Hand-over after the visit to the customer, a job shop that makes brackets, cabinets and machine guards

They buy their laser parts in and wait a week for them. They want their own fibre laser sheet cutter: an open machine, with no cabin round it. Several shops like them have asked, so plan on 200 a year. It sells in the middle of the market; cost matters more than the last bit of speed.

**Work**
- Cut anywhere on a 1250 x 2500 mm sheet. Mostly mild steel, 3 to 12 mm; a full 12 mm sheet weighs 295 kg.
- 6 kW of laser power, to suit their cutting data. Two shifts, beam on up to 60% of the time at full power.
- Rapid moves of 70 m/min or more, 1 g on both axes.
- Hole positions within 0.1 mm.
- Pass over cut parts that have tipped up 75 mm above the sheet supports.

**Place**
- Floor bay 5.5 x 2.7 m, with anything that swings folded in. Loose equipment may stand beside it. A free aisle, 4 m deep, runs along the front end.
- Sheets are pushed on by hand from a trolley at the right long side, 550 to 750 mm high.
- Their crane lifts 2.5 t.
- 400 V three-phase, one 63 A and one 16 A outlet; the voltage wanders.
- Oxygen and nitrogen up to 25 bar, air at 6 bar. Their fume fan draws 2000 m³/h through a 140 mm hose.
- It stands in their own interlocked laser room, among sparks, slag and metal dust.

**Standards:** EN ISO 11553-1 for laser machines, EN 60204-1 for the electrics, ISO 13854 for crushing gaps at the loading side.

**Our means:** machining centres, lathes, a large portal mill, sheet metal and welding shops, paint and powder lines, assembly halls. Outside: foundries, forges, extruders, moulders, gear cutters, heat treatment, plating, electronics, and the usual catalogue trade.

**Design reasoning**

**What has to move, and what stays still**

The bay decides the layout. If the sheet moves under a fixed beam, a 2960 mm table sweeping 2500 mm takes 5460 mm, and a 290 mm electrical cabinet breaks the 5.5 m limit. It would also throw a 295 kg sheet about at 1 g. A second, exchanging table adds 2960 mm to a body of about 4.1 m, which is worse. So the sheet lies still and a gantry runs over it: 2500 mm lengthwise, with a carriage travelling 1300 mm across.

For loading, the gantry runs to the rear. Its feet then end 100 mm behind the sheet's place, and the right side is free. The sheet slides over ball transfers at 653 mm and the way bellows at 647 mm onto slats at 650 mm.

The laser source goes into the rear bay of the bed and the switchgear into the front cabinet. The console swings on an arm. Chiller and voltage stabiliser stand beside the machine.

**Drives and beam**

A ball screw is my first thought for the long axis, and it fails. With 20 mm lead, 70 m/min needs 3500 rpm; a 32 mm screw over 2.9 m whirls at about 500. I use helical racks of module 2 with 20-tooth pinions. The pitch circle is 42.4 mm, so a motor at 4800 rpm through 8:1 gives 10 turns a second × 133 mm = 80 m/min. One 750 W servo drives each side of the gantry and a third the carriage, all with the same reducer and drive plate.

Each drive peaks at about 1600 N. I estimate 178 kg for the gantry with its 45 kg carriage. A rotor seen through the gearing counts as 22 kg (1.56 kg cm² × 8² / 2.12² cm²). The worst case is the carriage at one end of the beam: the nearer motor moves 67 + 40 + 22 kg, which takes 1260 N at 1 g. The carriage alone needs (45 + 22) × 9.81 = 660 N.

The beam is a ribbed 6061 extrusion, 150 mm square and 1913 mm long, about 48 kg. A 150 x 6 steel tube with 10 mm pads for rails and rack would weigh about 71 kg and need stress relief. The price is steel rails on aluminium, which pull against each other as the room warms. The rack on the beam therefore has one dowel near its middle, and its ends are free to grow; how far the rails bow the beam has still to be worked out against the 0.1 mm.

Past the travel a sensor trips after 4 mm, and a hydraulic absorber is met at 8 mm. For the carriage I get ½ × 67 × 1.33² + 1600 × 0.025 = 100 J, or about 105 J with the reducer's own inertia, against a rating of 110 J. That is too thin for an estimated mass, so the gantry's M25 absorbers, rated at 220 J, must go here too, in larger blocks.

**A bed that stays straight above falling slag**

The side beams are 250 x 300 x 6 rectangular tube, 187 kg each. Cast iron with 15 mm walls would be 414 kg each, would eat most of the crane's margin, and would need patterns nearly 3.7 m long. At 200 a year I saw tube, weld, stress-relieve, then mill both rail pads in one set-up on the portal mill. The closed tubes get 9 mm vents for the furnace.

Whatever lies in the cutting field must be cheap to lose. The 58 slats are laser-cut 3 mm steel, loose in four combs. Folded ridges of 3 mm steel cover the duct and cross members; one is held by a single screw, the rest lie loose. Chutes lead slag to a cart that rolls out into the front aisle.

Fume would defeat an undivided bed. 2000 m³/h is 0.56 m³/s; over the whole open field of 2.7 m² it moves at 0.2 m/s. I split the field into three zones of 0.9 m², each with two dampers on a central duct, and get 0.6 m/s where the cut is. Air cylinders work the dampers, fed through copper pipe because spatter burns plastic tube. An open zone has 2 × 140 × 140 mm = 392 cm² of inlet.

**Head and height**

The Z slide has 120 mm of stroke on a 16 x 10 ball screw, with a braked 400 W servo so that it cannot drop. The nozzle reaches 3 mm below the slat tips and rises 117 mm above them. The beam's underside, at 90 mm, sets what can pass.

In the head, a 125 mm collimator and a 150 mm focusing lens share one axis with three protective windows in drawers. A small stepper shifts the collimator by 14 mm, which moves the focus by 14 × (150/125)² = 20 mm. The lowest window takes the cutting gas. At 25 bar on a 32 mm opening, 7 mm of silica sees about 1.19 × 2.5 × 16²/7² = 16 N/mm², a third of the 50 or so at which silica breaks. Head blocks are milled 6061, the nozzle is turned copper. The nozzle sits in a ceramic ring, so its capacitance to the sheet gives the height. That signal needs a way back, so the comb slots stay bare and a braid joins table and bed.

**Covers, lines and bought parts**

The covers are 1.5 to 2 mm DC01, laser-cut, folded and powder coated; no press tool pays at this volume. Edges that hands meet are broken 0.3 mm. Rails, racks, reducers, servos, source, chiller, switchgear, bellows and cable chains are bought. The chains snap open, so the fibre is laid in with its plug on.

**Order of assembly**

Weld, relieve and machine the bed. Fit dampers, chutes, source, cart and table. Then come rails, racks and feet, the beam with its own rails, and the carriage and Z axis. The slotted drive plates set the mesh. The head is built in clean air and mounted complete. Bellows, hood, side covers and chains follow, then the cabinet, the last lids and the console.

**Check against the brief**

- Sheet 1250 x 2500: met with 1300 x 2500 of travel only for an exact sheet laid true. Nothing is spare lengthwise for a crooked lie or the mill's plus tolerance, so the Y travel must grow, with its rails and racks.
- 295 kg sheet: met for strength, as even one comb alone, 50 x 4 mm under its slots and 970 mm between feet, would see 2894 / 2500 × 970² / 8 / 1667 = 82 N/mm², where DC01 yields at 140; pushing it across the slats by hand is **missed**. Dry steel takes about 0.3 × 295 × 9.81 = 870 N, too much for two people, so ball transfers must rise between the slats for loading and sink under cover before the beam starts; their room below and the push are then to be tested.
- 6 kW: met by the bought source.
- Beam on 60%: **missed**. The source sheds 2 kW of heat per kW of light and the chiller carries about 5 kW, a mean output of 2.5 kW or 42%. Its alarm stops the source. This customer needs a larger chiller.
- 70 m/min: met, 80. 1 g: met by calculation at the worst carriage position; friction to be tested.
- 0.1 mm: to be tested. The encoders sit on the motors, so rack pitch and reducer play lie outside the loop.
- Tipped parts of 75 mm: met, 90.
- Bay: met, about 4.8 x 2.4 m with hose and folded console. Front aisle: met; with the cart right out, its handle stands 3.5 m in front of the cabinet.
- Loading height: met, 653 mm at the highest point.
- Crane: met at an estimated 1900 kg, to be weighed; four lugs take the slings.
- Supply: met for the machine, about 35 A behind a 40 A breaker. The present chiller takes 10 A on its own plug; what the larger one draws is open. The stabiliser steadies the voltage for the machine but not for the chiller, which has still to be tested on the raw supply.
- Gas at 25 bar: to be pressure-tested. Air: met, as the ISO 6432 cylinders are made for 10 bar and at 6 pull a gate of about 1 kg with 247 N. Fume: the hose fits, but whether the fan still draws 2000 m³/h through the machine's own duct is to be tested.
- ISO 13854 at the loading side: met for fingers, **missed** for hands. The gantry's end caps pass 100 mm above the balls and 129 mm above the ledge between them, where the standard asks for 100 for a hand; caps that cleared only a finger on the balls, by 26 mm, would leave a hand 55 mm between them. But the foot plate passes 25 mm beside the ball cases, so there a hand still depends on the room. The interlocked room must keep people out while the gantry moves faster than a creep.
- EN ISO 11553-1: **missed**, as beam and gantry can still be started inside the room. EN 60204-1: to be assessed. The beam is open, so safety rests on the interlocked room and eyewear. Eyewear cannot stop a direct 6 kW beam, so beam and gantry must start only from outside the empty room; inside, the source stays off and the axes only creep, under a held button and a safe speed limit, which the amplifiers still lack. How the start at the door makes sure that the room is empty, and which amplifiers and button give the creep, has to be worked out.
- Middle price: not costed. 200 a year: the shop hours for four a week are to be worked out.
- Metal dust: not shown; bellows cloth and cabinet filters have to be chosen and tested for it. Two shifts: the motors' mean torque and the reducers' life are still to be calculated.

One more miss and two open points are mine. The fibre's bends are **missed**: the chains hold it to radii of 90 to 120 mm, ten cable diameters at the tightest, where fibre makers ask for 150 to 200. A fibre that breaks at 6 kW can start a fire, so every bend must grow to its maker's radius; the room for larger chains has to be worked out. The damper gates run 0.3 mm from the duct, and some will rub until their cylinders are set, so assembly must gauge each gap, and a gate that still rubs needs more play. The carriage absorbers have little in reserve until the larger ones are in.

The model below lacks these changes. Next:

1. Widen the fibre's path, add the outside start with the safe creep inside, fit the rising balls and the larger carriage absorbers, and lengthen the Y travel; release waits for all five.
2. Choose a chiller for the full 6 × 2 = 12 kW, as a long cut outlasts the tank, and within the 16 A outlet, before this customer's delivery.

design.py (build123d, millimetres) builds the pieces and their assembly, and ends with product, the parts list, where each made piece names the folder of its shop programs. Part 1 of 9:

FILE: design.py
"""Open-bed fibre laser sheet cutter, 1300 x 2500, 6 kW. y runs from the rear cover to the cabinet at the front."""
import math
from collections import namedtuple
from functools import cache

from build123d import *


# A row of screws: their heads bear at the points and look along "way".
Screws = namedtuple("Screws", "kind d length way points")
# A cable chain: "bend" is a hinge's angle in the loop, "stop" that at which it locks, "end" the moving pin as seen from the fixed one.
Chain = namedtuple("Chain", "pitch height width lid links bend stop end")
# An opening with round corners in a sheet that lies under its place; as a notch, it is open toward -y.
Slot = namedtuple("Slot", "w h radius wall place")
# A case of switchgear, with two rows of poles above and below that take wires up to "mouth".
Gear = namedtuple("Gear", "width height depth poles pitch mouth")
CAP, BUTTON = "ISO4762", "ISO7380"
RIGHT, LEFT, FRONT, REAR, UP, DOWN = (1, 0, 0), (-1, 0, 0), (0, 1, 0), (0, -1, 0), (0, 0, 1), (0, 0, -1)
BOTH, CUT, HERE, TURNED = (1, -1), Mode.SUBTRACT, Location(), Rot(0, 0, 180)
PITCH = {2: 0.4, 3: 0.5, 4: 0.7, 5: 0.8, 6: 1, 8: 1.25, 10: 1.5, 20: 2.5}
CLEARANCE = {2: 2.4, 3: 3.4, 4: 4.5, 5: 5.5, 6: 6.6, 8: 9, 10: 11}
G18, G18_PITCH, G14, G14_PITCH = 9.73, 0.907, 13.16, 1.337
COUNTERBORE = {2: 4.4, 3: 6.5, 4: 8, 5: 9.5, 6: 11, 8: 14.5, 10: 17.5}
CAP_HEAD = {2: (3.8, 1.5), 3: (5.5, 2.5), 4: (7, 3), 5: (8.5, 4), 6: (10, 5), 8: (13, 6), 10: (16, 8)}  # diameter, key
BUTTON_HEAD = {4: (7.6, 2.5), 5: (9.5, 3), 6: (10.5, 4)}
STEEL, PLATE, BAR, GALVANISED = "mild steel S235", "steel DC01", "steel C45", "galvanised steel DX51D"
ALUMINIUM, STAINLESS, BRASS, COPPER, NYLON, FOAM = "aluminium 6061-T6", "stainless steel 304", "brass C360", "copper", "PA6 cast", "foam"


def spaced(count, pitch, middle=0):
    return [middle + pitch * (k - (count - 1) / 2) for k in range(count)]


def corners(u, v):
    return [(s * u, t * v) for s in BOTH for t in BOTH]


def bolt_circle(d, angles=(45, 135, 225, 315)):
    return [(d / 2 * math.cos(math.radians(a)), d / 2 * math.sin(math.radians(a))) for a in angles]


def facing(point, way):
    return Plane(point, z_dir=way).location


# ---- Main sizes and axes
HALF_WIDTH, REAR_Y, FRONT_Y, TABLE_Z = 975, 75, 3780, 650
MID_Y, SIDE_LENGTH = (REAR_Y + FRONT_Y) / 2, FRONT_Y - REAR_Y
X_TRAVEL, Y_TRAVEL = 1300, 2500
Z_TRAVEL, FOCUS_TRAVEL, DAMPER_TRAVEL = 120, 14, 160
HEAD_X, BEAM_Y = -450, 3355
Y_AHEAD, Z_ABOVE, NOZZLE_Z = 20, 12, 755  # travel left to the front and to the top; the nozzle reaches 3 below the slats' tips
X_RANGE = [-X_TRAVEL / 2 - HEAD_X, X_TRAVEL / 2 - HEAD_X]
Y_RANGE = [Y_AHEAD - Y_TRAVEL, Y_AHEAD]
Z_RANGE = [Z_ABOVE - Z_TRAVEL, Z_ABOVE]
SHEET, THIN = 2, 1.5
EDGE_BREAK = 0.3  # on cut edges that a hand meets
LONG_BEND, COVER_BEND = 5, 8  # inside radii of the folds from the heavy brake
HAND_GAP, FINGER_GAP, SHUT_GAP = 100, 25, 4  # where the gantry sweeps past, a gap has room for a hand or a finger (ISO 13854) or lets none in

# ---- Bed
DECK_Z, BED_IN, END_PLATE = 490, 630, 10
BED_Z, BED_OUT, BEAM_WALL, TUBE_WALL, LIGHT_WALL = 190, 880, 6, 5, 4
BED_LENGTH, BED_HEIGHT = SIDE_LENGTH - 2 * END_PLATE, DECK_Z - BED_Z
BED_X, BED_MID_Z = (BED_IN + BED_OUT) / 2, (BED_Z + DECK_Z) / 2
RAIL_BEAM_X, RAIL_BEAM_W, RAIL_BEAM_H = 800, 150, 90
CROSS_Y, CROSS_W, BEARER, DUCT_W = 620, 150, 90, 160
ZONE = 820
ZONE_YS = [CROSS_Y + CROSS_W / 2 + BEARER + ZONE / 2 + k * (ZONE + CROSS_W) for k in range(3)]
CROSS_YS = [y + (ZONE + CROSS_W) / 2 for y in ZONE_YS]
DUCT_Y, DUCT_LENGTH = (CROSS_Y + CROSS_YS[-1]) / 2, CROSS_YS[-1] - CROSS_Y - CROSS_W
ARM_LENGTH, ARM_X = BED_IN - DUCT_W / 2, (BED_IN + DUCT_W / 2) / 2
ROOF_Y, ROOF_H, APRON_W = 805, 52, 345
APRON_L = 120
BAY_Y0, BAY_Y1 = REAR_Y + END_PLATE, CROSS_Y - CROSS_W / 2
TIE_W, TIE_H = 80, 50
VENT, EAVE = 9, 100  # vents of the closed tubes; the duct's roof reaches out over the dampers' guides
LIFT_W, LIFT_T, LIFT_Z, LIFT_D, LIFT_X = 64, 15, 45, 28, 682
LIFT_YS = spaced(2, BED_LENGTH - 80, MID_Y)  # beyond the table, where the beam does not reach; for the slings of a spreader
SHIELD_H, SHIELD_LIP, SHIELD_EAR, ROOF_T, ROOF_L = 44, 22, 168, 3, 2875
ROOF = Pos(0, ROOF_Y, DECK_Z)
ROOF_SCREW = Screws(CAP, 6, 10, UP, [(EAVE - 16, ROOF_L - 15, ROOF_T)])
LEG, LEG_Z, LEG_PLATE, FOOT_D, LEG_YS = 150, 70, 20, 20, spaced(3, 1600, MID_Y)
LEG_X = BED_IN + LEG / 2
EXHAUST_X, EXHAUST_Z, EXHAUST_D, EXHAUST_Y = 428, 268, 140, 50
SOURCE_X, SOURCE_Y, SOURCE_Z, SOURCE_L, SOURCE_W, SOURCE_H = -312, 278, 230, 620, 380, 200
SOURCE_BEARER, SOURCE_BEARER_XS = SOURCE_Z - BED_Z, spaced(2, 400)
SOURCE_TIE_Y, SOURCE_TIE_W, SOURCE_TIE_H, SOURCE_TIE_L = 200, 40, 60, 1400
SOURCE_SCREWS = Screws(CAP, 6, 50, DOWN, [(x, y, -SOURCE_BEARER) for x in SOURCE_BEARER_XS for y in spaced(2, 300)])
SOURCE = Pos(SOURCE_X, SOURCE_Y, SOURCE_Z)
SOURCE_END, SOURCE_PANEL_T = SOURCE * Pos(SOURCE_L / 2, 0, 0), 4
FIBRE_OUTLET, SOURCE_PLUG, NETWORK_SOCKET = (60, 160, 122), (45, 98, 120), (20, 160, 70)
SOURCE_PORTS = [(28, y, 25) for y in (-160, -120, 10)]  # water in, water out and power
SOURCE_INTERLOCK = (20, 110, 20)
COIL_X, COIL_Y, COIL_Z, COIL_R = 320, 335, 346, 160
SHELF = Pos(COIL_X, BAY_Y1, COIL_Z)
SHELF_SCREWS = Screws(BUTTON, 5, 8, REAR, [(x, -SHEET, 22) for x in spaced(2, 340)])
COIL_TIES = [Pos(0, COIL_Y - BAY_Y1, 0) * Rot(0, 0, a) for a in spaced(2, 200, 250)]
STRAP_R0, STRAP_R1, STRAP_W, TRUNKING, TRUNKING_L = 110, 168, 14, 25, 290

# ---- Extraction and slag cart
DAMPER_Z, INLET_Y, INLET_H, GATE_L, GATE_H, GATE_T, GATE_PLAY = 350, -270, 140, 200, 190, 3, 0.3
CYLINDER_X, CYLINDER_Y, BRACKET_T, GUIDE_L = 34, 27, 4, 370
CYLINDER = Plane((CYLINDER_X, CYLINDER_Y, 0), x_dir=DOWN, z_dir=FRONT).location
BARREL_L = DAMPER_TRAVEL + 70
CYLINDER_PORTS = [facing((14, 0, z), RIGHT) for z in (10, BARREL_L - 10)]
GUIDE_SECTION = [(0, GATE_PLAY), (GATE_T + 3 * GATE_PLAY, GATE_PLAY), (GATE_T + 3 * GATE_PLAY, -10), (8, -10), (8, 20), (0, 20)]
LUG_Y = INLET_Y + GATE_L / 2
ZONES = [Pos(0, y, 0) * side for y in ZONE_YS for side in (HERE, TURNED)]
DAMPERS = [zone * Pos(DUCT_W / 2, 0, DAMPER_Z) for zone in ZONES]
GUIDES, GATE_RAILS = [[d * Pos(0, INLET_Y + DAMPER_TRAVEL / 2, 0) * Rot(a, 0, 0) * Pos(0, 0, GATE_H / 2) for d in DAMPERS] for a in (0, 180)]
GATE_PAD, GATE_PAD_YS = 16, spaced(5, 80)
GUIDE_SCREWS = Screws(CAP, 5, 14, RIGHT, [(8, y, 11) for y in spaced(2, 280)])
CYLINDER_SCREWS = Screws(CAP, 5, 10, RIGHT, [(BRACKET_T, CYLINDER_Y + 28, z) for z in spaced(2, 50)])
CHUTES = [zone * Pos(BED_IN, 0, DECK_Z) for zone in ZONES]
CHUTE_RUN, CHUTE_DROP = 230, 290
CHUTE_SCREWS = Screws(BUTTON, 6, 8, UP, [(30, y, SHEET) for y in spaced(2, 600)])
CART_W, CART_L, CART_H, CART_RIM, CART_WALL_T, CART_PLAY, AXLE, WHEEL_D, WHEEL_YS = 980, 2970, 113, 30, 3, 6, 30, 80, spaced(3, 1100)
CART_Y, CART_TRAVEL, HANDLE_L, HANDLE_LAP, HANDLE_H, HANDLE_T = CROSS_YS[-1] - CART_L / 2, 3450, 500, 150, 40, 5
CART_WALL_YS = [*spaced(2, CART_L - CART_WALL_T), *[y - CART_Y for y in CROSS_YS[:2]]]  # its ends, and a baffle under each cross arm
TRACK_X, TRACK_Y, TRACK_L, TRACK_H, PIPE_NOTCH = CART_W / 2 + CART_RIM + CART_PLAY, ZONE_YS[1], 2990, 70, (110, 16)
TRACKS = [Pos(0, TRACK_Y, BED_Z) * side for side in (HERE, TURNED)]
STUD_D, STUD_L, STUD_HEAD, STUD_KEY, STUD_SOCKET = 15.8, 24.5, 5, 8, 6
STUD_M, STUD_THREAD, STUD_NECK, WHEEL_HUB = 10, 15, 7.8, 4
CART = Pos(0, CART_Y, (WHEEL_D + AXLE) / 2)

# ---- Table
TABLE_W, TABLE_L, TABLE_Y0, BAR_T, BAR_H = 1400, 2960, 735, 10, 75
TABLE_Y = TABLE_Y0 + TABLE_L / 2
SLAT_YS, SLAT_L, SLAT_T, TEETH, TOOTH_PITCH, TOOTH_H = spaced(58, 50), 1376, 3, 68, 20, 16
SLAT_H, COMB_T, COMB_H, COMB_SLOT, COMB_FOOT = 55, 4, 70, 20, 140
COMB_XS = EAVE + 4, 675  # on each side; the duct's roof and the shields lift out between them
POST_YS, POST_T, POST_W = [TABLE_Y0 + 25, *CROSS_YS], 6, 40
POSTS = [Pos(0, y, DECK_Z) * side * Pos(TABLE_W / 2, 0, 0) for y in POST_YS for side in (HERE, TURNED)]
POST_SCREWS = Screws(CAP, 6, 12, UP, [(-38, 0, POST_T)])
BRAID_L, BRAID_W, BRAID_T = 150, 20, 2  # between its eyes
BRAID = Pos(0, TABLE_Y0 + TABLE_L, DECK_Z + 40)
BRAID_SCREWS = Screws(CAP, 6, 10, FRONT, [(0, BRAID_T, z) for z in spaced(2, BRAID_L)])
WORK_W, WORK_L, WORK_T = 765, 1165, 1
WORK = Pos(97, 2408, TABLE_Z) * Rot(0, 0, 8.5)

# ---- Ways: rail, rack, buffers and dogs about the middle of the rail's foot, running along y
RAIL_H, BLOCK_H, BLOCK_L, BLOCK_HOLES = 17.5, 30, 78, corners(26.5, 20)  # rail 20, flange block 20
RAIL_PITCH, RACK_PITCH, RACK_PIN_L, RAIL_PLAY = 60, 125, 32, 0.05
SEAT_ZONE = 0.3  # position tolerance of the beam's tapped holes; of a screw's room of 1 in a rail, it leaves 0.7 to the rail's maker
RACK_X, RACK_W, RACK_H, RIB_H = 45, 22, 24, 3  # the rack is drawn to its pitch line
# The rib squares a rack, and one dowel near its middle takes the thrust; its ends are free to grow with warmth.
RACK_HOLE_X = RACK_X + 9
RACK_PIN = (RACK_HOLE_X, RACK_PITCH / 2, RACK_H - RACK_PIN_L)
MODULE, PINION_TEETH, HELIX, REDUCTION = 2, 20, 19.53, 8
PINION_D = MODULE * PINION_TEETH / math.cos(math.radians(HELIX))
DRIVE_X, DRIVE_Z, GUARD_D, DOG_X, DOG_L = 88.5, 50, 70, 39, 40
# Past the travel a sensor trips; then the pinion's guard meets a shock absorber, whose stroke ends before a block leaves its rail.
SWITCH_LEAD, OVERTRAVEL, BUFFER_STROKE = 4, 8, 25
WAY_X, WAY_Z, PAD_X0, PAD_X1, PAD_L = 765, 598, -19, 71, 3150
Y_BLOCK_YS, Y_SENSOR_Y, Y_DRIVE_Y = spaced(2, 380, -125), -125, -284
WAY_Y = BEAM_Y + Y_SENSOR_Y + Y_AHEAD - Y_TRAVEL / 2
Y_WAYS = [Pos(0, WAY_Y, WAY_Z) * side * Pos(WAY_X, 0, 0) for side in (HERE, TURNED)]
X_BLOCK_XS, X_SENSOR_X = spaced(2, 170), 90
Y_RAIL_L, X_RAIL_L, Y_RACK_L, X_RACK_L = 3040, 1630, 2920, 1400
Y_RAIL_SCREWS = Screws(CAP, 5, 20, UP, [(0, y, 9) for y in spaced(51, RAIL_PITCH)])
X_RAIL_SCREWS = Screws(CAP, 5, 20, UP, [(0, y, 9) for y in spaced(27, RAIL_PITCH)])
Y_RACK_SCREWS = Screws(CAP, 6, 25, UP, [(RACK_HOLE_X, y, 15) for y in spaced(Y_RACK_L // RACK_PITCH, RACK_PITCH)])
X_RACK_SCREWS = Screws(CAP, 6, 25, UP, [(RACK_HOLE_X, y, 15) for y in spaced(X_RACK_L // RACK_PITCH, RACK_PITCH)])
# At rapid, with the carriage at the end of the beam and the motor's peak thrust, the nearer Y absorber takes 160 J of its 220; an X absorber 105 J of its 110.
Y_BUFFER_M, X_BUFFER_M, BUFFER_PITCH, BUFFER_L, BUFFER_T, BUFFER_POST_W, BUFFER_BLOCK_W = 25, 20, 1.5, 100, 25, 35, 56
Y_BUFFER_Z, X_BUFFER_Z, BUFFER_SEAT, BUFFER_REACH = 6, 14, 19, OVERTRAVEL + GUARD_D / 2 + BUFFER_L
Y_BUFFERS = [Pos(s * (WAY_X + PAD_X1 + BUFFER_POST_W / 2), WAY_Y + Y_DRIVE_Y - Y_SENSOR_Y, WAY_Z + Y_BUFFER_Z) * end * Pos(0, Y_TRAVEL / 2 + BUFFER_REACH, 0)
             for s in BOTH for end in (HERE, TURNED)]
X_BUFFERS = [Pos(DRIVE_X, 0, X_BUFFER_Z) * end * Pos(0, X_TRAVEL / 2 + BUFFER_REACH, 0) for end in (HERE, TURNED)]
BUFFER_SCREWS = Screws(CAP, 8, 35, UP, [(x, BUFFER_T / 2, 4) for x in spaced(2, 38)])
# The Y sensors ride over the rib and drop out over a notch at each end, as they do if a wire breaks.
Y_SENSOR_X, SENSOR_GAP, NOTCH_W, NOTCH_L, NOTCH_DEPTH = 27.5, 2, 22, 50, 8
X_DOGS = [Pos(DOG_X, y, RIB_H) for y in spaced(2, X_TRAVEL + DOG_L + 2 * SWITCH_LEAD, X_SENSOR_X)]
DOG_SCREWS = Screws(CAP, 4, 25, UP, [(0, y, 17) for y in spaced(2, 24)])

# ---- Rack drive, about the reducer's face
DRIVE_PLATE_W, DRIVE_PLATE_L, DRIVE_PLATE_T, MESH_SLOT, REDUCER_L = 90, 150, 10, 1.5, 95
DRIVE_SCREWS = Screws(CAP, 6, 20, UP, [(x, y, 0) for x, y in corners(30, 62)])
REDUCER_SCREWS = Screws(CAP, 6, 20, UP, [(x, y, 11) for x, y in bolt_circle(100)])  # planetary square 90
SERVO_SCREWS = Screws(CAP, 6, 20, UP, [(x, y, REDUCER_L + 8) for x, y in bolt_circle(90)])  # servo 80
SERVO_TORQUE, Z_SERVO_TORQUE, SERVO_RPM, RAPID_RPM = 2.39, 1.27, 3000, 4800  # N m at 750 W and 400 W; the rack drives make their rapid at constant power
SERVO, SERVO_L, Z_SERVO, Z_SERVO_L, SERVO_PLUG_W, SERVO_PLUG_ZS = 80, 132, 60, 150, 22, (-37, -11)  # power and encoder plugs, from the motor's end
REDUCER_SPIGOT, GUARD_RIM, GUARD_RIM_T, GUARD_Z, JACK_D, JACK_L = 80, 86, 3, -52, 8, 10
HUB_Z0, HUB_Z1, END_WASHER_D, END_WASHER_T = -40, -12, 26, 3  # the end screw draws the pinion's hub against the shaft's shoulder
END_SCREW = Screws(BUTTON, 6, 16, DOWN, [(0, 0, HUB_Z0 - END_WASHER_T)])
GUARD_GAPS = (4 - PINION_D / 2, RACK_H + 2 - DRIVE_Z), (-10, 1.5 - DRIVE_Z)  # x and z of the cuts that clear the rack and its seat
JACK_SCREW = facing((DRIVE_PLATE_W / 2 + JACK_L, 0, -DRIVE_PLATE_T / 2), RIGHT)
SENSOR_D, SENSOR_L, Z_SENSOR_L, SENSOR_TAIL = 12, 60, 45, 7
BRUSH_D, BRUSH_X, BRUSH_LEAD, OIL_HOLE, OIL_SLOT = 8, RACK_X + RACK_W + 3.6, 95, 14, 70
BLOCK_NIPPLE = facing((0, BLOCK_L / 2, BLOCK_H - 6), FRONT)

# ---- Gantry, about the middle of the beam at the height of the Y blocks
GANTRY_Z = WAY_Z + BLOCK_H
GANTRY = Pos(0, BEAM_Y, GANTRY_Z)
PLATE_T, FOOT_X0, FOOT_X1, FOOT_Y0, FOOT_Y1 = 25, -43, 144, -400, 145  # x from the rail
FEET = [Pos(s * WAY_X, 0, 0) for s in BOTH]
FOOT_DRIVE = Pos(DRIVE_X, Y_DRIVE_Y, DRIVE_Z - BLOCK_H)
Y_DRIVES = [Pos(0, Y_DRIVE_Y, DRIVE_Z - BLOCK_H) * side * Pos(WAY_X + DRIVE_X, 0, 0) for side in (HERE, TURNED)]
Y_BLOCK_SCREWS = Screws(CAP, 6, 25, UP, [(x, y + dy, 17) for y in Y_BLOCK_YS for x, dy in BLOCK_HOLES])
FOOT_BRUSH, FOOT_OIL = (BRUSH_X, Y_DRIVE_Y + BRUSH_LEAD), (0, -170)
SKIRT_Y, SKIRT_L = (FOOT_Y0 + FOOT_Y1) / 2, FOOT_Y1 - FOOT_Y0
SKIRTS = [Pos(0, SKIRT_Y, 0) * side * Pos(WAY_X + FOOT_X0, 0, 0) for side in (HERE, TURNED)]
SKIRT_SCREWS = Screws(BUTTON, 4, 10, LEFT, [(-THIN, y, PLATE_T / 2) for y in spaced(2, 330)])
RISER_X, RISER_W, RISER_L, RISER_H = 45, 160, 210, 87
RISERS = [Pos(s * (WAY_X + RISER_X), 0, PLATE_T) for s in BOTH]
RISER_SCREWS = Screws(CAP, 8, 30, UP, [(x, y, 15) for x, y in corners(50, 92)])
BEAM_SCREWS = Screws(CAP, 10, 40, DOWN, [(x, y, RISER_H - 22) for x, y in corners(62, 58)])
DOWEL_D, DOWELS = 8, [(0, y, RISER_H - 10) for y in spaced(2, 116)]
DOWEL_DEPTH, DOWEL_SLOT_W, DOWEL_SLOT_L = 11, DOWEL_D + 0.02, DOWEL_D + 2
BEAM_X0, BEAM_X1, BEAM, SEAT = -1020, 893, 150, 4
BEAM_Z = PLATE_T + RISER_H + BEAM / 2
TOP_RAIL_Y, FRONT_RAIL_Z = 40, 172
TOP_WAY = Pos(0, TOP_RAIL_Y, BEAM_Z + BEAM / 2 + SEAT) * Rot(0, 0, -90)
FRONT_WAY = Plane((0, BEAM / 2 + SEAT, FRONT_RAIL_Z), x_dir=UP, z_dir=FRONT).location
CAP_Y, CAP_L, CAP_W, CAP_Z1, CAP_NOTCH_Z, BALL_TOP = 15, 240, 75, 358, 230, TABLE_Z + 3
CAP_Z0 = BALL_TOP + HAND_GAP - GANTRY_Z  # the skirt passes over a hand on a ball transfer
BEAM_ENDS = [Pos(BEAM_X1, CAP_Y, 0), Pos(BEAM_X0, CAP_Y, 0) * TURNED]
END_HOLES = [(y, BEAM_Z + z) for y in spaced(2, 126) for z in (60, -42)]
BEAM_END_SCREWS = [Screws(CAP, 6, 25, way, [(x, y, z) for y, z in END_HOLES])
                   for x, way in ((BEAM_X1 + END_PLATE, RIGHT), (BEAM_X0 - END_PLATE, LEFT))]
CAP_SCREWS = [Screws(BUTTON, 4, 10, (0, s, 0), [(END_PLATE / 2, s * CAP_L / 2, z) for z in (265, 295)]) for s in BOTH]
MOTOR_COVER_W, MOTOR_COVER_L, MOTOR_COVER_H = 108, 166, 282
MOTOR_COVER_TAB_X, MOTOR_COVER_TAB_W = 33, 22
MOTOR_COVER = Pos(WAY_X + DRIVE_X, Y_DRIVE_Y, PLATE_T)
MOTOR_COVER_SCREWS = Screws(BUTTON, 5, 10, UP, [*[(-MOTOR_COVER_W / 2 - 9, y, THIN) for y in (-31, 54)], (MOTOR_COVER_TAB_X, MOTOR_COVER_L / 2 + 8, THIN)])
TRAY_X0, TRAY_X1, TRAY_Y0, TRAY_Z0, TRAY_Z1, LID_Y0 = -780, 755, -355, 140, 217, -205
TRAY_FLOOR, LID_ARCH_X, LID_LIP = TRAY_Z0 + THIN, -170, 16  # the lines leave the duct under the lid's lip
TRAY_SCREWS = Screws(BUTTON, 6, 10, REAR, [(x, -BEAM / 2 - THIN, TRAY_Z1 - 17) for x in spaced(5, 375, (TRAY_X0 + TRAY_X1) / 2)])
LID_SCREWS = Screws(BUTTON, 4, 8, UP, [(x, -BEAM / 2 - 14, TRAY_Z1) for x in spaced(3, 660)])
VALVE_L, VALVE_W, VALVE_H, VALVE_PORT_L, UNITS_Y = 180, 66, 60, 20, -133
VALVE_INLETS, VALVE_OUTLET = [(-VALVE_L / 2, y, 20) for y in spaced(2, 22)], (VALVE_L / 2, -18, 20)
GAS_VALVES, OIL_PUMP = [Pos(x, UNITS_Y, TRAY_FLOOR) for x in spaced(2, 1120)]
VALVE_SCREWS = Screws(BUTTON, 5, 10, DOWN, [(x, 0, -THIN) for x in spaced(2, 150)])
PUMP_L, OUTLET_L = 170, 12
OIL_OUTLETS = [[facing((s * PUMP_L / 2, y, 20), (s, 0, 0)) for y in spaced(count, 13)] for s, count in zip(BOTH, (3, 4))]
BOX_X0, BOX_X1, BOX_Y1, BOX_Z0, BOX_Z1 = -1068, -970, -108, 182, 255
GANTRY_EARTH = Plane((TRAY_X0 - END_PLATE, -128, 232), x_dir=REAR, z_dir=LEFT).location
BOX_SCREWS = [Screws(BUTTON, 4, 10, UP, [(TRAY_X0 - END_PLATE / 2, y, BOX_Z1) for y in spaced(2, 200, (TRAY_Y0 + BOX_Y1) / 2)]),
              Screws(BUTTON, 4, 10, REAR, [(TRAY_X0 - END_PLATE / 2, TRAY_Y0, TRAY_Z0 + 15)])]
# Openings for the lines
WALL_SLOT = Slot(150, 58, 10, END_PLATE, Plane((TRAY_X0, -189, TRAY_Z0 + 36), x_dir=FRONT, z_dir=RIGHT).location)
PORT_D, PORT_Y, PORT_Z = 42, -172, 175
PORT = facing((TRAY_X1, PORT_Y, PORT_Z), RIGHT)
MOTOR_NOTCH_H = 226
MOTOR_NOTCH = Slot(24, MOTOR_NOTCH_H, 10, THIN, Plane((0, MOTOR_COVER_L / 2, MOTOR_NOTCH_H / 2), x_dir=LEFT, z_dir=FRONT).location)

# ---- Carriage and Z axis, about the head's middle at the height of the X blocks
CARRIAGE_Z = BEAM_Z + BEAM / 2 + SEAT + BLOCK_H
CARRIAGE = GANTRY * Pos(HEAD_X, 0, CARRIAGE_Z)
HOOD_W, HOOD_Y0, HOOD_Y1, HOOD_Z0, HOOD_Z1 = 260, -172, 205, -140, 327
# The lines come in by a hole round the hood's rear left corner, and go on beside the X motor
HOOD_HOLE_X, HOOD_HOLE_Y, HOOD_HOLE_Z, HOOD_HOLE_H, HOOD_LANE_X = -80, -105, 100.5, 40, -88
# A hatch over the hood's rear edge opens on the X drive, and closes one side of that hole and of the slot in the top
HATCH_W, HATCH_LAP, HATCH_Z, HATCH_Y, KEY_HOLE = 210, 20, 108, -12, 10
HATCH_SCREWS = Screws(BUTTON, 4, 8, REAR, [(x, HOOD_Y0 - THIN, z) for x in spaced(2, HATCH_W + HATCH_LAP) for z in (160, 270)])
CARRIAGE_W = HOOD_W - 2 * SHEET
X_DRIVE = Pos(0, TOP_RAIL_Y - DRIVE_X, DRIVE_Z - BLOCK_H) * Rot(0, 0, -90)
BASE_Y0 = BEAM / 2 + SEAT + BLOCK_H
BASE_Y1, RIB_Y, BASE_Z0, BASE_Z1 = 129, 157, -164, 150
Z_RAIL_XS, Z_RAIL_L, Z_RAIL_Z, Z_BLOCK_ZS = spaced(2, 100), 300, -10, spaced(2, 100, 39)
Z_BLOCK_H, Z_BLOCK_HOLES = 28, corners(13, 13)  # square block 15
SLIDE_Y, SLIDE_T, SLIDE_W, SLIDE_Z0, SLIDE_Z1 = RIB_Y + Z_BLOCK_H, 15, 144, -50, 250
SCREW_Y, SCREW_LEAD, FLOAT_Z, FIXED_Z, NUT_Z, MOTOR_PLATE_T = BASE_Y1 + 25, 10, -140, 75, 43, 12
Z_WAYS = [Plane((x, RIB_Y, Z_RAIL_Z), x_dir=LEFT, z_dir=FRONT).location for x in Z_RAIL_XS]
NUT_D, Z_SPIGOT, Z_OVERTRAVEL = 28, 50, 3
GREASE_D, GREASE_Y, NIPPLE_Y, BLOCK_NIPPLE_X, NUT_NIPPLE_X = 5, SLIDE_Y - 6, SLIDE_Y + SLIDE_T + 4, 84, -98  # beside the slide, facing the door
Z_SENSOR, VANE_FLAG = facing((82, 140, 60), REAR), 20
X_BRUSH, ELBOW_X = (BRUSH_LEAD, TOP_RAIL_Y - BRUSH_X), X_BLOCK_XS[1] - BLOCK_L / 2 - 8
CARRIAGE_OIL = [(-s * ELBOW_X, y) for s in BOTH for y in (TOP_RAIL_Y, BASE_Y0 - 12)]
DISTRIBUTOR = Plane((0, BASE_Y0, 125), x_dir=RIGHT, z_dir=REAR).location
BLOCK_OUTLETS = [facing((x, -8, 8), REAR) for x in spaced(4, 11)]
DISTRIBUTOR_INLET, BRUSH_OUTLET = [Pos(x, 0, 16) for x in spaced(2, 50)]
TOW_T, ANCHOR_T = 5, 3  # the brackets that tow the X and Z chains, and the Z chain's anchor
# Fastenings of the carriage
TOP_BLOCK_SCREWS = Screws(CAP, 6, 25, UP, [(x + dx, TOP_RAIL_Y + y, 17) for x in X_BLOCK_XS for y, dx in BLOCK_HOLES])
FRONT_BLOCK_SCREWS = Screws(CAP, 6, 20, FRONT, [(x + dx, BASE_Y0 + 12, FRONT_RAIL_Z - CARRIAGE_Z + z) for x in X_BLOCK_XS for z, dx in BLOCK_HOLES])
BASE_SCREWS = Screws(CAP, 8, 30, FRONT, [(s * x, BASE_Y0 + 11, PLATE_T / 2) for s in BOTH for x in (75, 105)])
Z_RAIL_SCREWS = Screws(CAP, 4, 20, UP, [(0, y, 10) for y in spaced(5, RAIL_PITCH)])
FIXED_SCREWS = Screws(CAP, 6, 45, FRONT, [(x, BASE_Y1 + 33, FIXED_Z + 12.5 + z) for x, z in corners(23, 6.5)])  # BK 12
FLOAT_SCREWS = Screws(CAP, 6, 45, FRONT, [(x, BASE_Y1 + 33, FLOAT_Z - 10) for x in spaced(2, 46)])  # BF 12
NUT_SCREWS = Screws(CAP, 5, 20, UP, [(x, SCREW_Y + y, NUT_Z + 10) for x, y in bolt_circle(38, (0, 45, 135, 180, 225, 315))])  # ball nut 16
MOTOR_PLATE_SCREWS = Screws(CAP, 6, 25, UP, [(x, 133 + y, BASE_Z1 + MOTOR_PLATE_T) for x, y in corners(48, 13)])
Z_SERVO_SCREWS = Screws(CAP, 5, 16, UP, [(x, SCREW_Y + y, BASE_Z1 + MOTOR_PLATE_T + 6) for x, y in bolt_circle(70)])  # servo 60
Z_BLOCK_SCREWS = Screws(CAP, 4, 12, FRONT, [(x + dx, SLIDE_Y + 7, z + dz) for x in Z_RAIL_XS for z in Z_BLOCK_ZS for dx, dz in Z_BLOCK_HOLES])
NUT_HOUSING_SCREWS = Screws(CAP, 5, 20, FRONT, [(x, SLIDE_Y + 9, NUT_Z - 24 + z) for x, z in corners(20, 9)])
MAST_SCREWS = Screws(CAP, 5, 16, FRONT, [(x, SLIDE_Y + SLIDE_T + TOW_T, SLIDE_Z1 - 18) for x in spaced(2, 36)])
VANE_SCREWS = Screws(CAP, 4, 10, RIGHT, [(SLIDE_W / 2 + SHEET, SLIDE_Y + SLIDE_T / 2, z) for z in spaced(2, 40, 70)])
DISTRIBUTOR_SCREWS = Screws(CAP, 5, 25, UP, [(x, 0, 16) for x in spaced(2, 80)])
HOOD_SCREWS = [Screws(BUTTON, 5, 12, REAR, [(x, HOOD_Y0, PLATE_T / 2) for x in spaced(2, 180)]),
               *[Screws(BUTTON, 5, 12, (s, 0, 0), [(s * HOOD_W / 2, BASE_Y0 + 10, z) for z in (55, 130)]) for s in BOTH]]
CARRIAGE_EARTH, LUG_T, LUG_MOUTH = Pos(-97, -50, PLATE_T) * Rot(0, 0, -90), 1, (20, 0, 2.75)
BOND_SCREW = Screws(CAP, 5, 8, UP, [(0, 0, LUG_T)])
DOOR_D, DOOR_GAP, DOOR_OPEN, WINDOW_W, WINDOW_Z0, WINDOW_Z1, HINGE_OUT = 120, 2, 100, 220, 205, 305, 8
DOOR_PIN = (HOOD_W / 2 + HINGE_OUT, HOOD_Y1 + DOOR_GAP / 2, 0)
DOOR_HINGE_ZS = (-60, 255)
DOOR = Pos(DOOR_PIN) * Rot(0, 0, -DOOR_OPEN) * Pos(-DOOR_PIN[0], 0, 0)
DOOR_SWITCH, DOOR_MAGNET = Pos(SHEET - HOOD_W / 2, HOOD_Y1 - 13, 0), Pos(THIN - HOOD_W / 2, 12, 0)
SWITCH_SCREWS, MAGNET_SCREWS = [Screws(BUTTON, 4, 10, LEFT, [(-wall, 0, z) for z in spaced(2, 64)]) for wall in (SHEET, THIN)]
DOOR_CATCH, CATCH_L = Pos(SHEET - HOOD_W / 2, HOOD_Y1, 140), 60
CATCH_SCREWS = Screws(BUTTON, 4, 10, LEFT, [(-SHEET, -15, z) for z in spaced(2, 44)])

# ---- Cutting head, about the nozzle's tip
HEAD_W, LUG_W, LENS_D, LENS_T, APERTURE = 90, 124, 37, 7, 32
# The fibre ends in the collimator's focus, at the tip of its plug's nose; the collimator's travel puts the spot from 10 above the nozzle's tip to 11 below.
COLLIMATOR_F, FOCUS_F, SILICA_INDEX, PLUG_NOSE = 125, 150, 1.45, 10
HEAD_Y = SLIDE_Y + SLIDE_T + HEAD_W / 2
HEAD_ON_SLIDE = Pos(0, HEAD_Y, NOZZLE_Z - GANTRY_Z - CARRIAGE_Z)
HEAD = CARRIAGE * HEAD_ON_SLIDE
CERAMIC_Z, COLLAR_Z, CONE_Z, GAS_BLOCK_Z, OPTICS_Z, ENTRY_BLOCK_Z, SOCKET_Z, PLUG_Z = 11, 22, 27, 75, 140, 320, 345, 365
PILOT_L, PILOT_PLAY = 2, 0.04  # each storey is centred on the next
FOCUS_LENS_Z, SLIDER_Z, CHAMBER_Z0, CHAMBER_Z1, GAS_Z, CONNECTOR_Z = 150, 222, 182, 308, 83, 270
NOZZLE_D, NOZZLE_THROAT, NOZZLE_CONE, NOZZLE_BORE, NOZZLE_M, NOZZLE_NECK, NOZZLE_THREAD, RING_M, FINE = 2, 2, 60, 10, 14, 12.4, 7, 40, 1
GAS_RING_D, GAS_RING_H, GAS_BORE, GAS_GROOVE, GAS_HOLE = 44, 13, 28, (34, 2, 10), 3
CELL_D, CELL_H, CELL_SEAT, RELIEF, RELIEF_D, KEY_SLOT = 44, 20, 6, 2.5, RING_M + 0.4, (3, 1.5)
# Two fine screws shift the focusing lens against two spring plungers, and the spot with it, by up to 1 each way in the nozzle.
CELL_Z, CELL_ROOM, CELL_PLAY = FOCUS_LENS_Z - CELL_SEAT, CELL_D + 2, 0.1
CENTRING_M, CENTRING_PITCH, CENTRING_L, PLUNGER_M, PLUNGER_L = 6, 0.5, 25, 8, 22
CENTRING_SCREWS = [facing((0, 0, FOCUS_LENS_Z), way) * Pos(0, 0, CELL_D / 2 + CENTRING_L) for way in (FRONT, LEFT)]
PLUNGERS = [facing((0, 0, FOCUS_LENS_Z), way) * Pos(0, 0, HEAD_W / 2) for way in (REAR, RIGHT)]
CORD, GLAND, GASKET_T, GASKET_SET = 1.5, 1.15, 3, 2  # O-rings and foam gaskets, free and squeezed
CHAMBER_W, CHAMBER_R, REBATE, OPTICS_COVER_T, ROOF_RECESS = 78, 10.5, 4, 4, (69, 78, 9)
DRAWER_W, DRAWER_H, DRAWER_PLAY, FLANGE_W, FLANGE_H, FLANGE_T, FLANGE_Y = 46, 16, 0.1, 86, 24, 6, HEAD_W / 2 + GASKET_SET
POCKET_W, POCKET_R, LEAD_IN, LEAD_IN_ANGLE = 62, 7.5, 1.5, 30
DRAWER_ZS, WINDOW_Z, WINDOW_BORE, WINDOW_SEAT_T, LIP_SQUEEZE = (93, 118, ENTRY_BLOCK_Z + 4), 3.6, LENS_D + 0.2, 1, 0.15
GUIDE_ROD_D, GUIDE_RODS, GUIDE_ROD_Z, ACTUATOR_XY, ACTUATOR_L = 6, [(27, y) for y in spaced(2, 48)], CHAMBER_Z0 - 6, (-20, -24), 56
GUIDE_ROD_L, GUIDE_ROD_WAY, BUSHING_D, BUSHING_L = ENTRY_BLOCK_Z - GASKET_SET - GUIDE_ROD_Z, GUIDE_ROD_D + 0.03, 12, 35
SLIDER_W, SLIDER_L, SLIDER_GUIDE_L, SLIDER_LUG_T, ACTUATOR_M = 72, 66, 44, 10, 3
WATER_D, WATER_L, WATER_Z, WATER_OFFSET, ELBOW_MOUTH = 8.5, 80, 167, 29, (20, 0, 20)
PLUG_WATER = (-20, 0, 90), (30, 0, 50)  # in and out
WATER_PORTS = [facing((HEAD_W / 2, s * WATER_OFFSET, WATER_Z), RIGHT) for s in BOTH]
WATER_PLUG, GAS_PORT = facing((-WATER_OFFSET, -HEAD_W / 2, WATER_Z), REAR), facing((HEAD_W / 2, 0, GAS_Z), RIGHT)
CONTACT_X, CONTACT_D, JACK_M, JACK_HOLE, SENSOR_JACK = -15, 3, 6, 2.5, facing((-28, 0, GAS_BLOCK_Z - 16), LEFT)
# A steel flag in the slider stands square before the home sensor 1 under the top of the travel.
HOME_M, HOME_GAP, FLAG_D, FLAG_L, HOME_FLAG = 5, 0.5, 6, 10, facing((-SLIDER_W / 2, 10, 14), RIGHT)
HOME_SENSOR = facing((-HEAD_W / 2, HOME_FLAG.position.Y, SLIDER_Z + HOME_FLAG.position.Z + FOCUS_TRAVEL / 2 - 1), LEFT)
CELL_SCREW_M, CELL_SCREW = 5, facing((0, CELL_D / 2 + 10, CELL_SEAT / 2 + 1), FRONT)
PREAMPLIFIER = Pos(-HEAD_W / 2, 0, 214)
PREAMPLIFIER_SCREWS = Screws(CAP, 3, 25, LEFT, [(-20, y, 0) for y in spaced(2, 36)])
CONE_SCREWS = Screws(CAP, 4, 16, DOWN, [(x, y, GAS_BLOCK_Z - 7) for x, y in bolt_circle(68)])
GAS_BLOCK_SCREWS = Screws(CAP, 4, 50, DOWN, [(x, y, OPTICS_Z - 42) for x, y in corners(38, 28)])
ENTRY_BLOCK_SCREWS = Screws(CAP, 4, 25, UP, [(x, y, ENTRY_BLOCK_Z + 17) for x, y in corners(39, 28)])
SOCKET_SCREWS = Screws(CAP, 3, 12, UP, [(x, y, SOCKET_Z + 6) for x, y in corners(37, 12)])
DRAWER_SCREWS = Screws(CAP, 3, 16, FRONT, [(x, FLANGE_Y + FLANGE_T, DRAWER_H / 2) for x in spaced(2, 76)])
OPTICS_COVER_SCREWS = Screws(CAP, 3, 10, FRONT, [(x, HEAD_W / 2 + OPTICS_COVER_T, z) for x in spaced(2, 78) for z in (CHAMBER_Z0 - 6, CHAMBER_Z1 + 6)])
ACTUATOR_SCREWS = Screws(CAP, 2, 12, UP, [(ACTUATOR_XY[0] + x, ACTUATOR_XY[1] + y, CHAMBER_Z1 + 7.5) for x, y in corners(8, 8)])
HEAD_SCREWS = Screws(CAP, 6, 20, FRONT, [(x, 8 - HEAD_W / 2, 235 + z) for x, z in corners(54, 55)])
HEAD_EARTH = Plane((-54, 8 - HEAD_W / 2, ENTRY_BLOCK_Z - 12), x_dir=UP, z_dir=FRONT).location

# ---- Bellows and cable chains
FABRIC, BELLOWS_FRAME, TAB_L = 0.8, 2, 10
Y_BELLOWS_X, Y_BELLOWS_W, Y_BELLOWS_Z, Y_BELLOWS_H = 807.5, 176, TABLE_Z - 3, 47  # under the sheet's way from the balls to the table
X_BELLOWS_W, X_BELLOWS_Z, X_SKIRTS = 224, 314, (92, 190)
# Folds, and the width of their flanks: each cover spans its whole travel, and clears racks, dogs and buffers when it is pushed together.
Y_FOLDS, X_FOLDS = ((70, 23), (88, 20)), ((48, 18.5), (43, 18.5))
TAB_SCREWS = Screws(BUTTON, 4, 10, UP, [(x, 0, 0) for x in spaced(2, 100)])
Y_SPANS = [(BAY_Y0, BEAM_Y + FOOT_Y0), (BEAM_Y + FOOT_Y1, FRONT_Y - END_PLATE)]
X_SPANS = [(BEAM_X0, HEAD_X - CARRIAGE_W / 2), (HEAD_X + CARRIAGE_W / 2, BEAM_X1)]
TROUGH_Z, TROUGH_W, TROUGH_Y0, TROUGH_Y1 = 298, 128, 80, 2200
Y_CHAIN_X, Y_CHAIN_Y0, Y_CHAIN_Y1 = -1037, 1520, 3060
RISE_Y, RISE_Z = Y_CHAIN_Y0 + 155, TROUGH_Z + 44  # where the lines pass the left cover
X_CHAIN_Y, X_CHAIN_X0, X_CHAIN_X1 = -290, -15, HEAD_X - 10  # with the absorber pushed home, the loop stays 10 short of the motor's cover
Z_CHAIN_SPAN, Z_CHAIN_Z0, Z_CHAIN_Z1 = 250, 390, 395
HOOD_TOP_SLOT = Slot(56, 30, 8, SHEET, Pos(0, HEAD_Y - Z_CHAIN_SPAN - 5, HOOD_Z1))
END_BAR_T, TOW_SIDES = 9, {"y": -1, "x": 1, "z": 1}  # the bars by which the end pieces are screwed on
ANCHOR_SIDES = {"y": -1, "x": -1, "z": 1}
# The links' stops hold the lines to radii of 120, 110 and 90, ten times the fibre's diameter at least.
Y_CHAIN = Chain(62.5, 55, 100, 58, 34, 30, 30, (Y_CHAIN_Y0 - Y_CHAIN_Y1, GANTRY_Z + BOX_Z0 - TROUGH_Z - 55))
X_CHAIN = Y_CHAIN._replace(width=80, links=16, bend=33, stop=33, end=(X_CHAIN_X1 - X_CHAIN_X0, CARRIAGE_Z + HOOD_HOLE_Z - TRAY_FLOOR - Y_CHAIN.height / 2))
Z_CHAIN = Chain(47, 30, 65, 20, 15, 22, 30, (Z_CHAIN_Z1 - Z_CHAIN_Z0, Z_CHAIN_SPAN))
Y_CHAIN_START = Plane((Y_CHAIN_X, Y_CHAIN_Y0, TROUGH_Z + Y_CHAIN.height / 2), x_dir=REAR, z_dir=LEFT).location
X_CHAIN_START = GANTRY * Plane((X_CHAIN_X0, X_CHAIN_Y, TRAY_FLOOR + X_CHAIN.height / 2), x_dir=RIGHT, z_dir=REAR).location
Z_CHAIN_START = CARRIAGE * Plane((0, HEAD_Y - Z_CHAIN_SPAN, Z_CHAIN_Z0), x_dir=UP, z_dir=LEFT).location
CHAINS = {"y": (Y_CHAIN, Y_CHAIN_START), "x": (X_CHAIN, X_CHAIN_START), "z": (Z_CHAIN, Z_CHAIN_START)}
FIXED_END = {axis: start * Pos(-chain.pitch, 0, 0) for axis, (chain, start) in CHAINS.items()}
MOVING_END = {axis: start * Pos(*chain.end, 0) * TURNED for axis, (chain, start) in CHAINS.items()}

# ---- Covers of the bed
REAR_Z0, REAR_R, HOSE_HOLE, ACCESS_HOLE = 60, 50, 180, 12
FIXINGS = [(958, 570), (958, 470), (958, 413), (792, 510), (792, 328)]
REAR_SCREWS = Screws(CAP, 6, 12, REAR, [(s * x, REAR_Y - SHEET, z) for s in BOTH for x, z in FIXINGS])
LEDGE_Z, LEDGE_X, CREASE_Z, HEM_X, HEM_Z = GANTRY_Z - SHUT_GAP, 903, 305, 950, 208
COVER_POST, COVER_POST_Z, LEFT_LEDGE_Z, COVER_SCREW_ZS = 90, 340, GANTRY_Z - FINGER_GAP - 1, (355, 511)
COVER_X = BED_OUT + COVER_POST + SHEET
RIGHT_SIDE, LEFT_SIDE = Pos(COVER_X, MID_Y, 0), Pos(-COVER_X, 0, 0)
COVER_POST_YS = [s * y for s in BOTH for y in (135, SIDE_LENGTH / 2 - 135)]
COVER_SCREWS, MIDDLE_COVER_SCREWS = [Screws(BUTTON, 5, 10, RIGHT, [(0, y, z) for y in ys])  # on the right, the ball transfers hold the ledge
                                     for z, ys in zip(COVER_SCREW_ZS, (COVER_POST_YS, COVER_POST_YS[::2]))]
# On the left, the sheet that carries trough, regulators and air unit stays; a lid behind it and one before it come off over the line tray
SEAM_YS, SEAM_Z, SEAM_GAP, SEAM_SCREW_Y = (2060, 2990), TROUGH_Z + 80, 1, 12
LEFT_POST_YS = MID_Y + min(COVER_POST_YS), 1135, MID_Y + max(COVER_POST_YS)
REAR_LID_YS, FRONT_LID_YS = (*LEFT_POST_YS[:2], SEAM_YS[0] - SEAM_SCREW_Y), (SEAM_YS[1] + SEAM_SCREW_Y, LEFT_POST_YS[2])
TROUGH_SCREWS = Screws(BUTTON, 5, 10, LEFT, [(-SHEET, y, COVER_SCREW_ZS[0]) for y in REAR_LID_YS])
REAR_LID_SCREWS = Screws(BUTTON, 5, 10, LEFT, [(0, y, COVER_SCREW_ZS[1]) for y in REAR_LID_YS])
FRONT_LID_SCREWS = Screws(BUTTON, 5, 10, LEFT, [(0, y, z) for y in FRONT_LID_YS for z in COVER_SCREW_ZS])
LEFT_COVER_SCREWS = Screws(BUTTON, 5, 10, LEFT, [(0, SEAM_YS[0] + SEAM_SCREW_Y, COVER_SCREW_ZS[1]), *[(0, SEAM_YS[1] - SEAM_SCREW_Y, z) for z in COVER_SCREW_ZS]])
RISE_NOTCH_H = 64
RISE_NOTCH = Slot(170, RISE_NOTCH_H, 12, 2 * SHEET, Plane((SHEET, RISE_Y, SEAM_Z - RISE_NOTCH_H / 2), x_dir=REAR, z_dir=RIGHT).location)
INLETS = [Plane((-COVER_X, y, z), x_dir=UP, z_dir=LEFT).location for y, z in zip(spaced(3, 80, 2350), (400, 490, 400))]  # oxygen, nitrogen and air
GAS_INLET, GAS_OUTLET, UNION_L = facing((-75, 0, 24), LEFT), facing((0, -44, 24), REAR), 16
AIR_UNIT = Pos(-COVER_X, 2880, 520) * TURNED
AIR_UNIT_SCREWS = Screws(BUTTON, 5, 10, LEFT, [(-SHEET, y, 0) for y in spaced(2, 60, -20)])
AIR_PORT = facing((25, -65, 0), REAR)
ZONE_VALVES = Pos(-BED_OUT, CROSS_YS[1], 400) * TURNED
VALVE_HATCH = Slot(180, 150, 15, SHEET, Plane((-COVER_X, CROSS_YS[1], 410), x_dir=FRONT, z_dir=LEFT).location)
ZONE_VALVE_SCREWS = Screws(CAP, 5, 35, RIGHT, [(28, y, 0) for y in spaced(2, 104)])
ZONE_OUTLETS = [(x, y + dy, -48) for y in spaced(3, -28) for x in (7, 20) for dy in spaced(2, 13)]  # a pair for each cylinder
TUBE_STRAPS = [*[Pos(0, y, BED_Z) for y in (CROSS_YS[0], CROSS_YS[1] - 150, CROSS_YS[1] + 150)], Pos(-ARM_X, CROSS_YS[1], BED_Z) * Rot(0, 0, 90)]
LINE_TRAY_W, LINE_TRAY_H, LINE_TRAY_Z, LINE_TRAY_L, PIPE_GAP = 72, 40, 237, ZONE_YS[2] - ZONE_YS[0] + ZONE, 150
BUNDLE_X = -BED_OUT - LINE_TRAY_W / 2
LINE_TRAY = Pos(BUNDLE_X, ZONE_YS[1], LINE_TRAY_Z)
BALL_RAIL_W, BALL_RAIL_H = 20, 40
BALL_STUD, BALL_YS, BALL_D, BALL_CASE_D = 8, spaced(6, 560, TABLE_Y), 25, 38
BALL_X = WAY_X + FOOT_X1 + FINGER_GAP + BALL_CASE_D / 2
HOSE_D, HOSE_PITCH = 154, 24

HOSE_PATH = [(EXHAUST_X, EXHAUST_Y - 10, EXHAUST_Z), (465, -62, 250), (570, -140, 205), (800, -200, 100), (1020, -100, 79), (1100, 130, 79),
             (1048, 382, 78), (960, 640, 78), (905, 960, 78), (898, 1280, 78), (888, 1570, 78), (872, 1900, 78), (862, 2170, 78), (720, 2370, 78)]

# ---- Cabinet at the front, about the middle of its back
CABINET = Pos(0, FRONT_Y, 0)
CABINET_D, CABINET_Z0, CABINET_Z1, CABINET_R, RIM = 290, 135, 742, 60, 35
FLOOR_Z, BAY_X, BAY_Z, OPENING_W, OPENING_H, DOOR_LAP, MULLION_W, MULLION_D = 200, 420, 470, 760, 430, 20, 46, 24
CABINET_SCREWS = Screws(CAP, 6, 12, FRONT, [(s * x, 2 * SHEET, z) for s in BOTH for x, z in FIXINGS])
GLAND_X, GLAND_YS = -840, {32: 232, 25: 178}  # by thread: mains and console
CONSOLE_LINE, STOP_LINE, STOP_LANE = 12, 4, 9  # the stop button's own cable lies beside the console's
FLOOR_TRAY_L, FLOOR_TRAY_X, FLOOR_TRAY_Y = 1280, -90, 110
# The lines that leave the cabinet, by diameter; all but the earth wires are screened
GAUGES = {name: d for d, names in {
    4: ("RIGHT_Y", "LEFT_Y", "X", "Z", "OIL", "door switch"), 5: ("OXYGEN", "ZONE_2", "CHILLER", "source interlock", "gantry earth", "carriage earth"),
    6: ("earth", "source control"), 7: ("head", "network", *[f"servo {k} {kind}" for k in range(1, 5) for kind in ("power", "encoder")]),
    18: ("source power",)}.items() for name in names}
# In the trays they lie in stacks (u to the left, v of the lowest over the floor), signals on one side of a steel divider and power on the other
DIVIDER_U = 12.5
STACKS = {(-24.5, 0): ("earth", "gantry earth", "door switch", "head", "LEFT_Y"), (-16.5, 0): ("source interlock", "source control", "servo 4 encoder", "servo 2 encoder"),
          (-10, 0): ("Z", "RIGHT_Y"), (-5, 0): ("X", "OIL"), (1.5, 0): ("CHILLER", "network", "servo 3 encoder", "servo 1 encoder"),
          (8.5, 0): ("carriage earth", "OXYGEN", "ZONE_2"),
          (24, 0): ("source power",), (19.5, 18): ("servo 4 power", "servo 2 power"), (28.5, 18): ("servo 3 power", "servo 1 power")}
TRAY_LANES = {name: (u, v + SHEET + sum(GAUGES[under] + 0.5 for under in stack[:k]) + GAUGES[name] / 2)
              for (u, v), stack in STACKS.items() for k, name in enumerate(stack)}
# The split entry frame has a window for the signals and one for the power; each line's hole (u to the left, v up) lies 3 or more from the next
ENTRY_X, ENTRY_Z, ENTRY_T, ENTRY_BARB, INSERT_W, INSERT_H, SIGNAL_U, POWER_U = -923, 272, 14, 0.7, 26, 100, -20, 20
ENTRY = Slot(70, 108, 4, SHEET, Plane((ENTRY_X, 2 * SHEET, ENTRY_Z), x_dir=LEFT, z_dir=FRONT).location)
SIGNAL_COLUMNS = (("earth", "source control", "gantry earth", "RIGHT_Y", "door switch", "servo 4 encoder", "head", "LEFT_Y", "servo 3 encoder", "servo 2 encoder"),
                  ("source interlock", "Z", "carriage earth", "CHILLER", "OXYGEN", "X", "OIL", "network", "ZONE_2", "servo 1 encoder"))
SIGNAL_HOLES = {name: (u, v) for u, column in zip(spaced(2, 11, SIGNAL_U), SIGNAL_COLUMNS) for v, name in zip(spaced(10, 10), column)}
POWER_HOLES = {"source power": (POWER_U, -24), **{f"servo {k} power": (POWER_U, v) for k, v in zip((4, 3, 2, 1), spaced(4, 14, 20))}}
ENTRY_HOLES = {**SIGNAL_HOLES, **POWER_HOLES}
# The lanes (u to the left, v up) in the Y chain
CHAIN_LANES = {"LEFT_Y": (-22, 15), "servo 2 power": (-15.5, 15), "servo 2 encoder": (-7.5, 15), "RIGHT_Y": (-1, 15), "OIL": (4, 15),
               "servo 1 power": (11.5, 15), "servo 1 encoder": (19.5, 15), "OXYGEN": (26.5, 15), "head": (-22.5, 5),
               "door switch": (-22, -5), "servo 4 encoder": (-15.5, -5), "servo 4 power": (-7.5, -5), "Z": (-1, -5), "X": (4, -5),
               "servo 3 encoder": (11.5, -5), "servo 3 power": (19.5, -5), "gantry earth": (-22, -10), "carriage earth": (19.5, -12)}
# Mounting plates and what they carry, about the middle of each plate's face
PANEL_W, PANEL_H, PANEL_T, BOSS_L, BOSS_HOLE, PANEL_HOLES = 700, 400, 2.5, 20, 8, corners(335, 185)
BOSS_NECK, BOSS_RELIEF = 7.2, 0.8
PANELS = [Pos(s * BAY_X, 2 * SHEET + BOSS_L + PANEL_T, BAY_Z) for s in BOTH]
PANEL_SCREWS = Screws(CAP, 6, 12, FRONT, [(x, 0, z) for x, z in PANEL_HOLES])
AMPLIFIERS = [Pos(x, 0, 85) for x in spaced(4, 90, -130)]
AMPLIFIER_SCREWS = Screws(CAP, 5, 8, FRONT, [(0, 4, z) for z in spaced(2, 180)])
CONTROLLER = Pos(200, 0, 85)
GEAR = {"Breaker": Gear(54, 85, 70, 3, 18, 6), "Contactor": Gear(65, 80, 95, 6, 10, 6), "Line filter": Gear(70, 120, 90, 5, 12.5, 6),
        "Power supply": Gear(63, 125, 115, 4, 12.5, 5), "Safety relay": Gear(97, 100, 115, 8, 12.5, 5), "Terminal strip": Gear(250, 60, 62, 28, 8, 6.4),
        "Servo amplifier": Gear(55, 160, 170, 3, 18, 6), "Controller": Gear(180, 160, 70, 4, 40, 7),
        "Circuit protector": Gear(63, 90, 80, 5, 12.5, 5), "Brake relay": Gear(36, 76, 70, 3, 12.5, 5)}
MOUTH_YS, MOUTH_L, PLUG_L, PLUG_FOOT = (22, 34), 6, 16, -65
# An amplifier's poles below take phase, neutral and earth only; its 24 V circuits and its bus have sockets of their own on top, in pairs
CONTROL_PAIRS, CONTROL_H = {50: ("brake output", "brake feed"), 85: ("STO out", "STO in"), 120: ("bus out", "bus in")}, 10
CONTROL_SOCKETS = {name: (x, y, GEAR["Servo amplifier"].height / 2 + CONTROL_H) for y, names in CONTROL_PAIRS.items() for x, name in zip(spaced(2, 20, 6), names)}
DIN_RAILS, DIN_L = [Pos(0, 0, z) for z in (55, -160)], 600
WIRE_DUCT_L, WIRE_DUCT_H, WIRE_DUCT_D, WIRE_DUCT_ZS = 620, 40, 60, (175, -65)
DUCT_SLOT_XS, DUCT_SLOT_W, DUCT_LANE_YS = spaced(49, 12.5), 7, spaced(12, 4.4, 30.5)
TOP_TRUNKING, TOP_TRUNKING_L = Pos(-BAY_X, 2 * SHEET + TRUNKING / 2, 700) * Rot(0, 0, 90), 720
WIRE_DUCT_SCREWS = Screws(BUTTON, 5, 6, FRONT, [(x, THIN, 0) for x in spaced(2, 400)])
WIRE_DUCTS = [Pos(0, 0, z) for z in WIRE_DUCT_ZS]
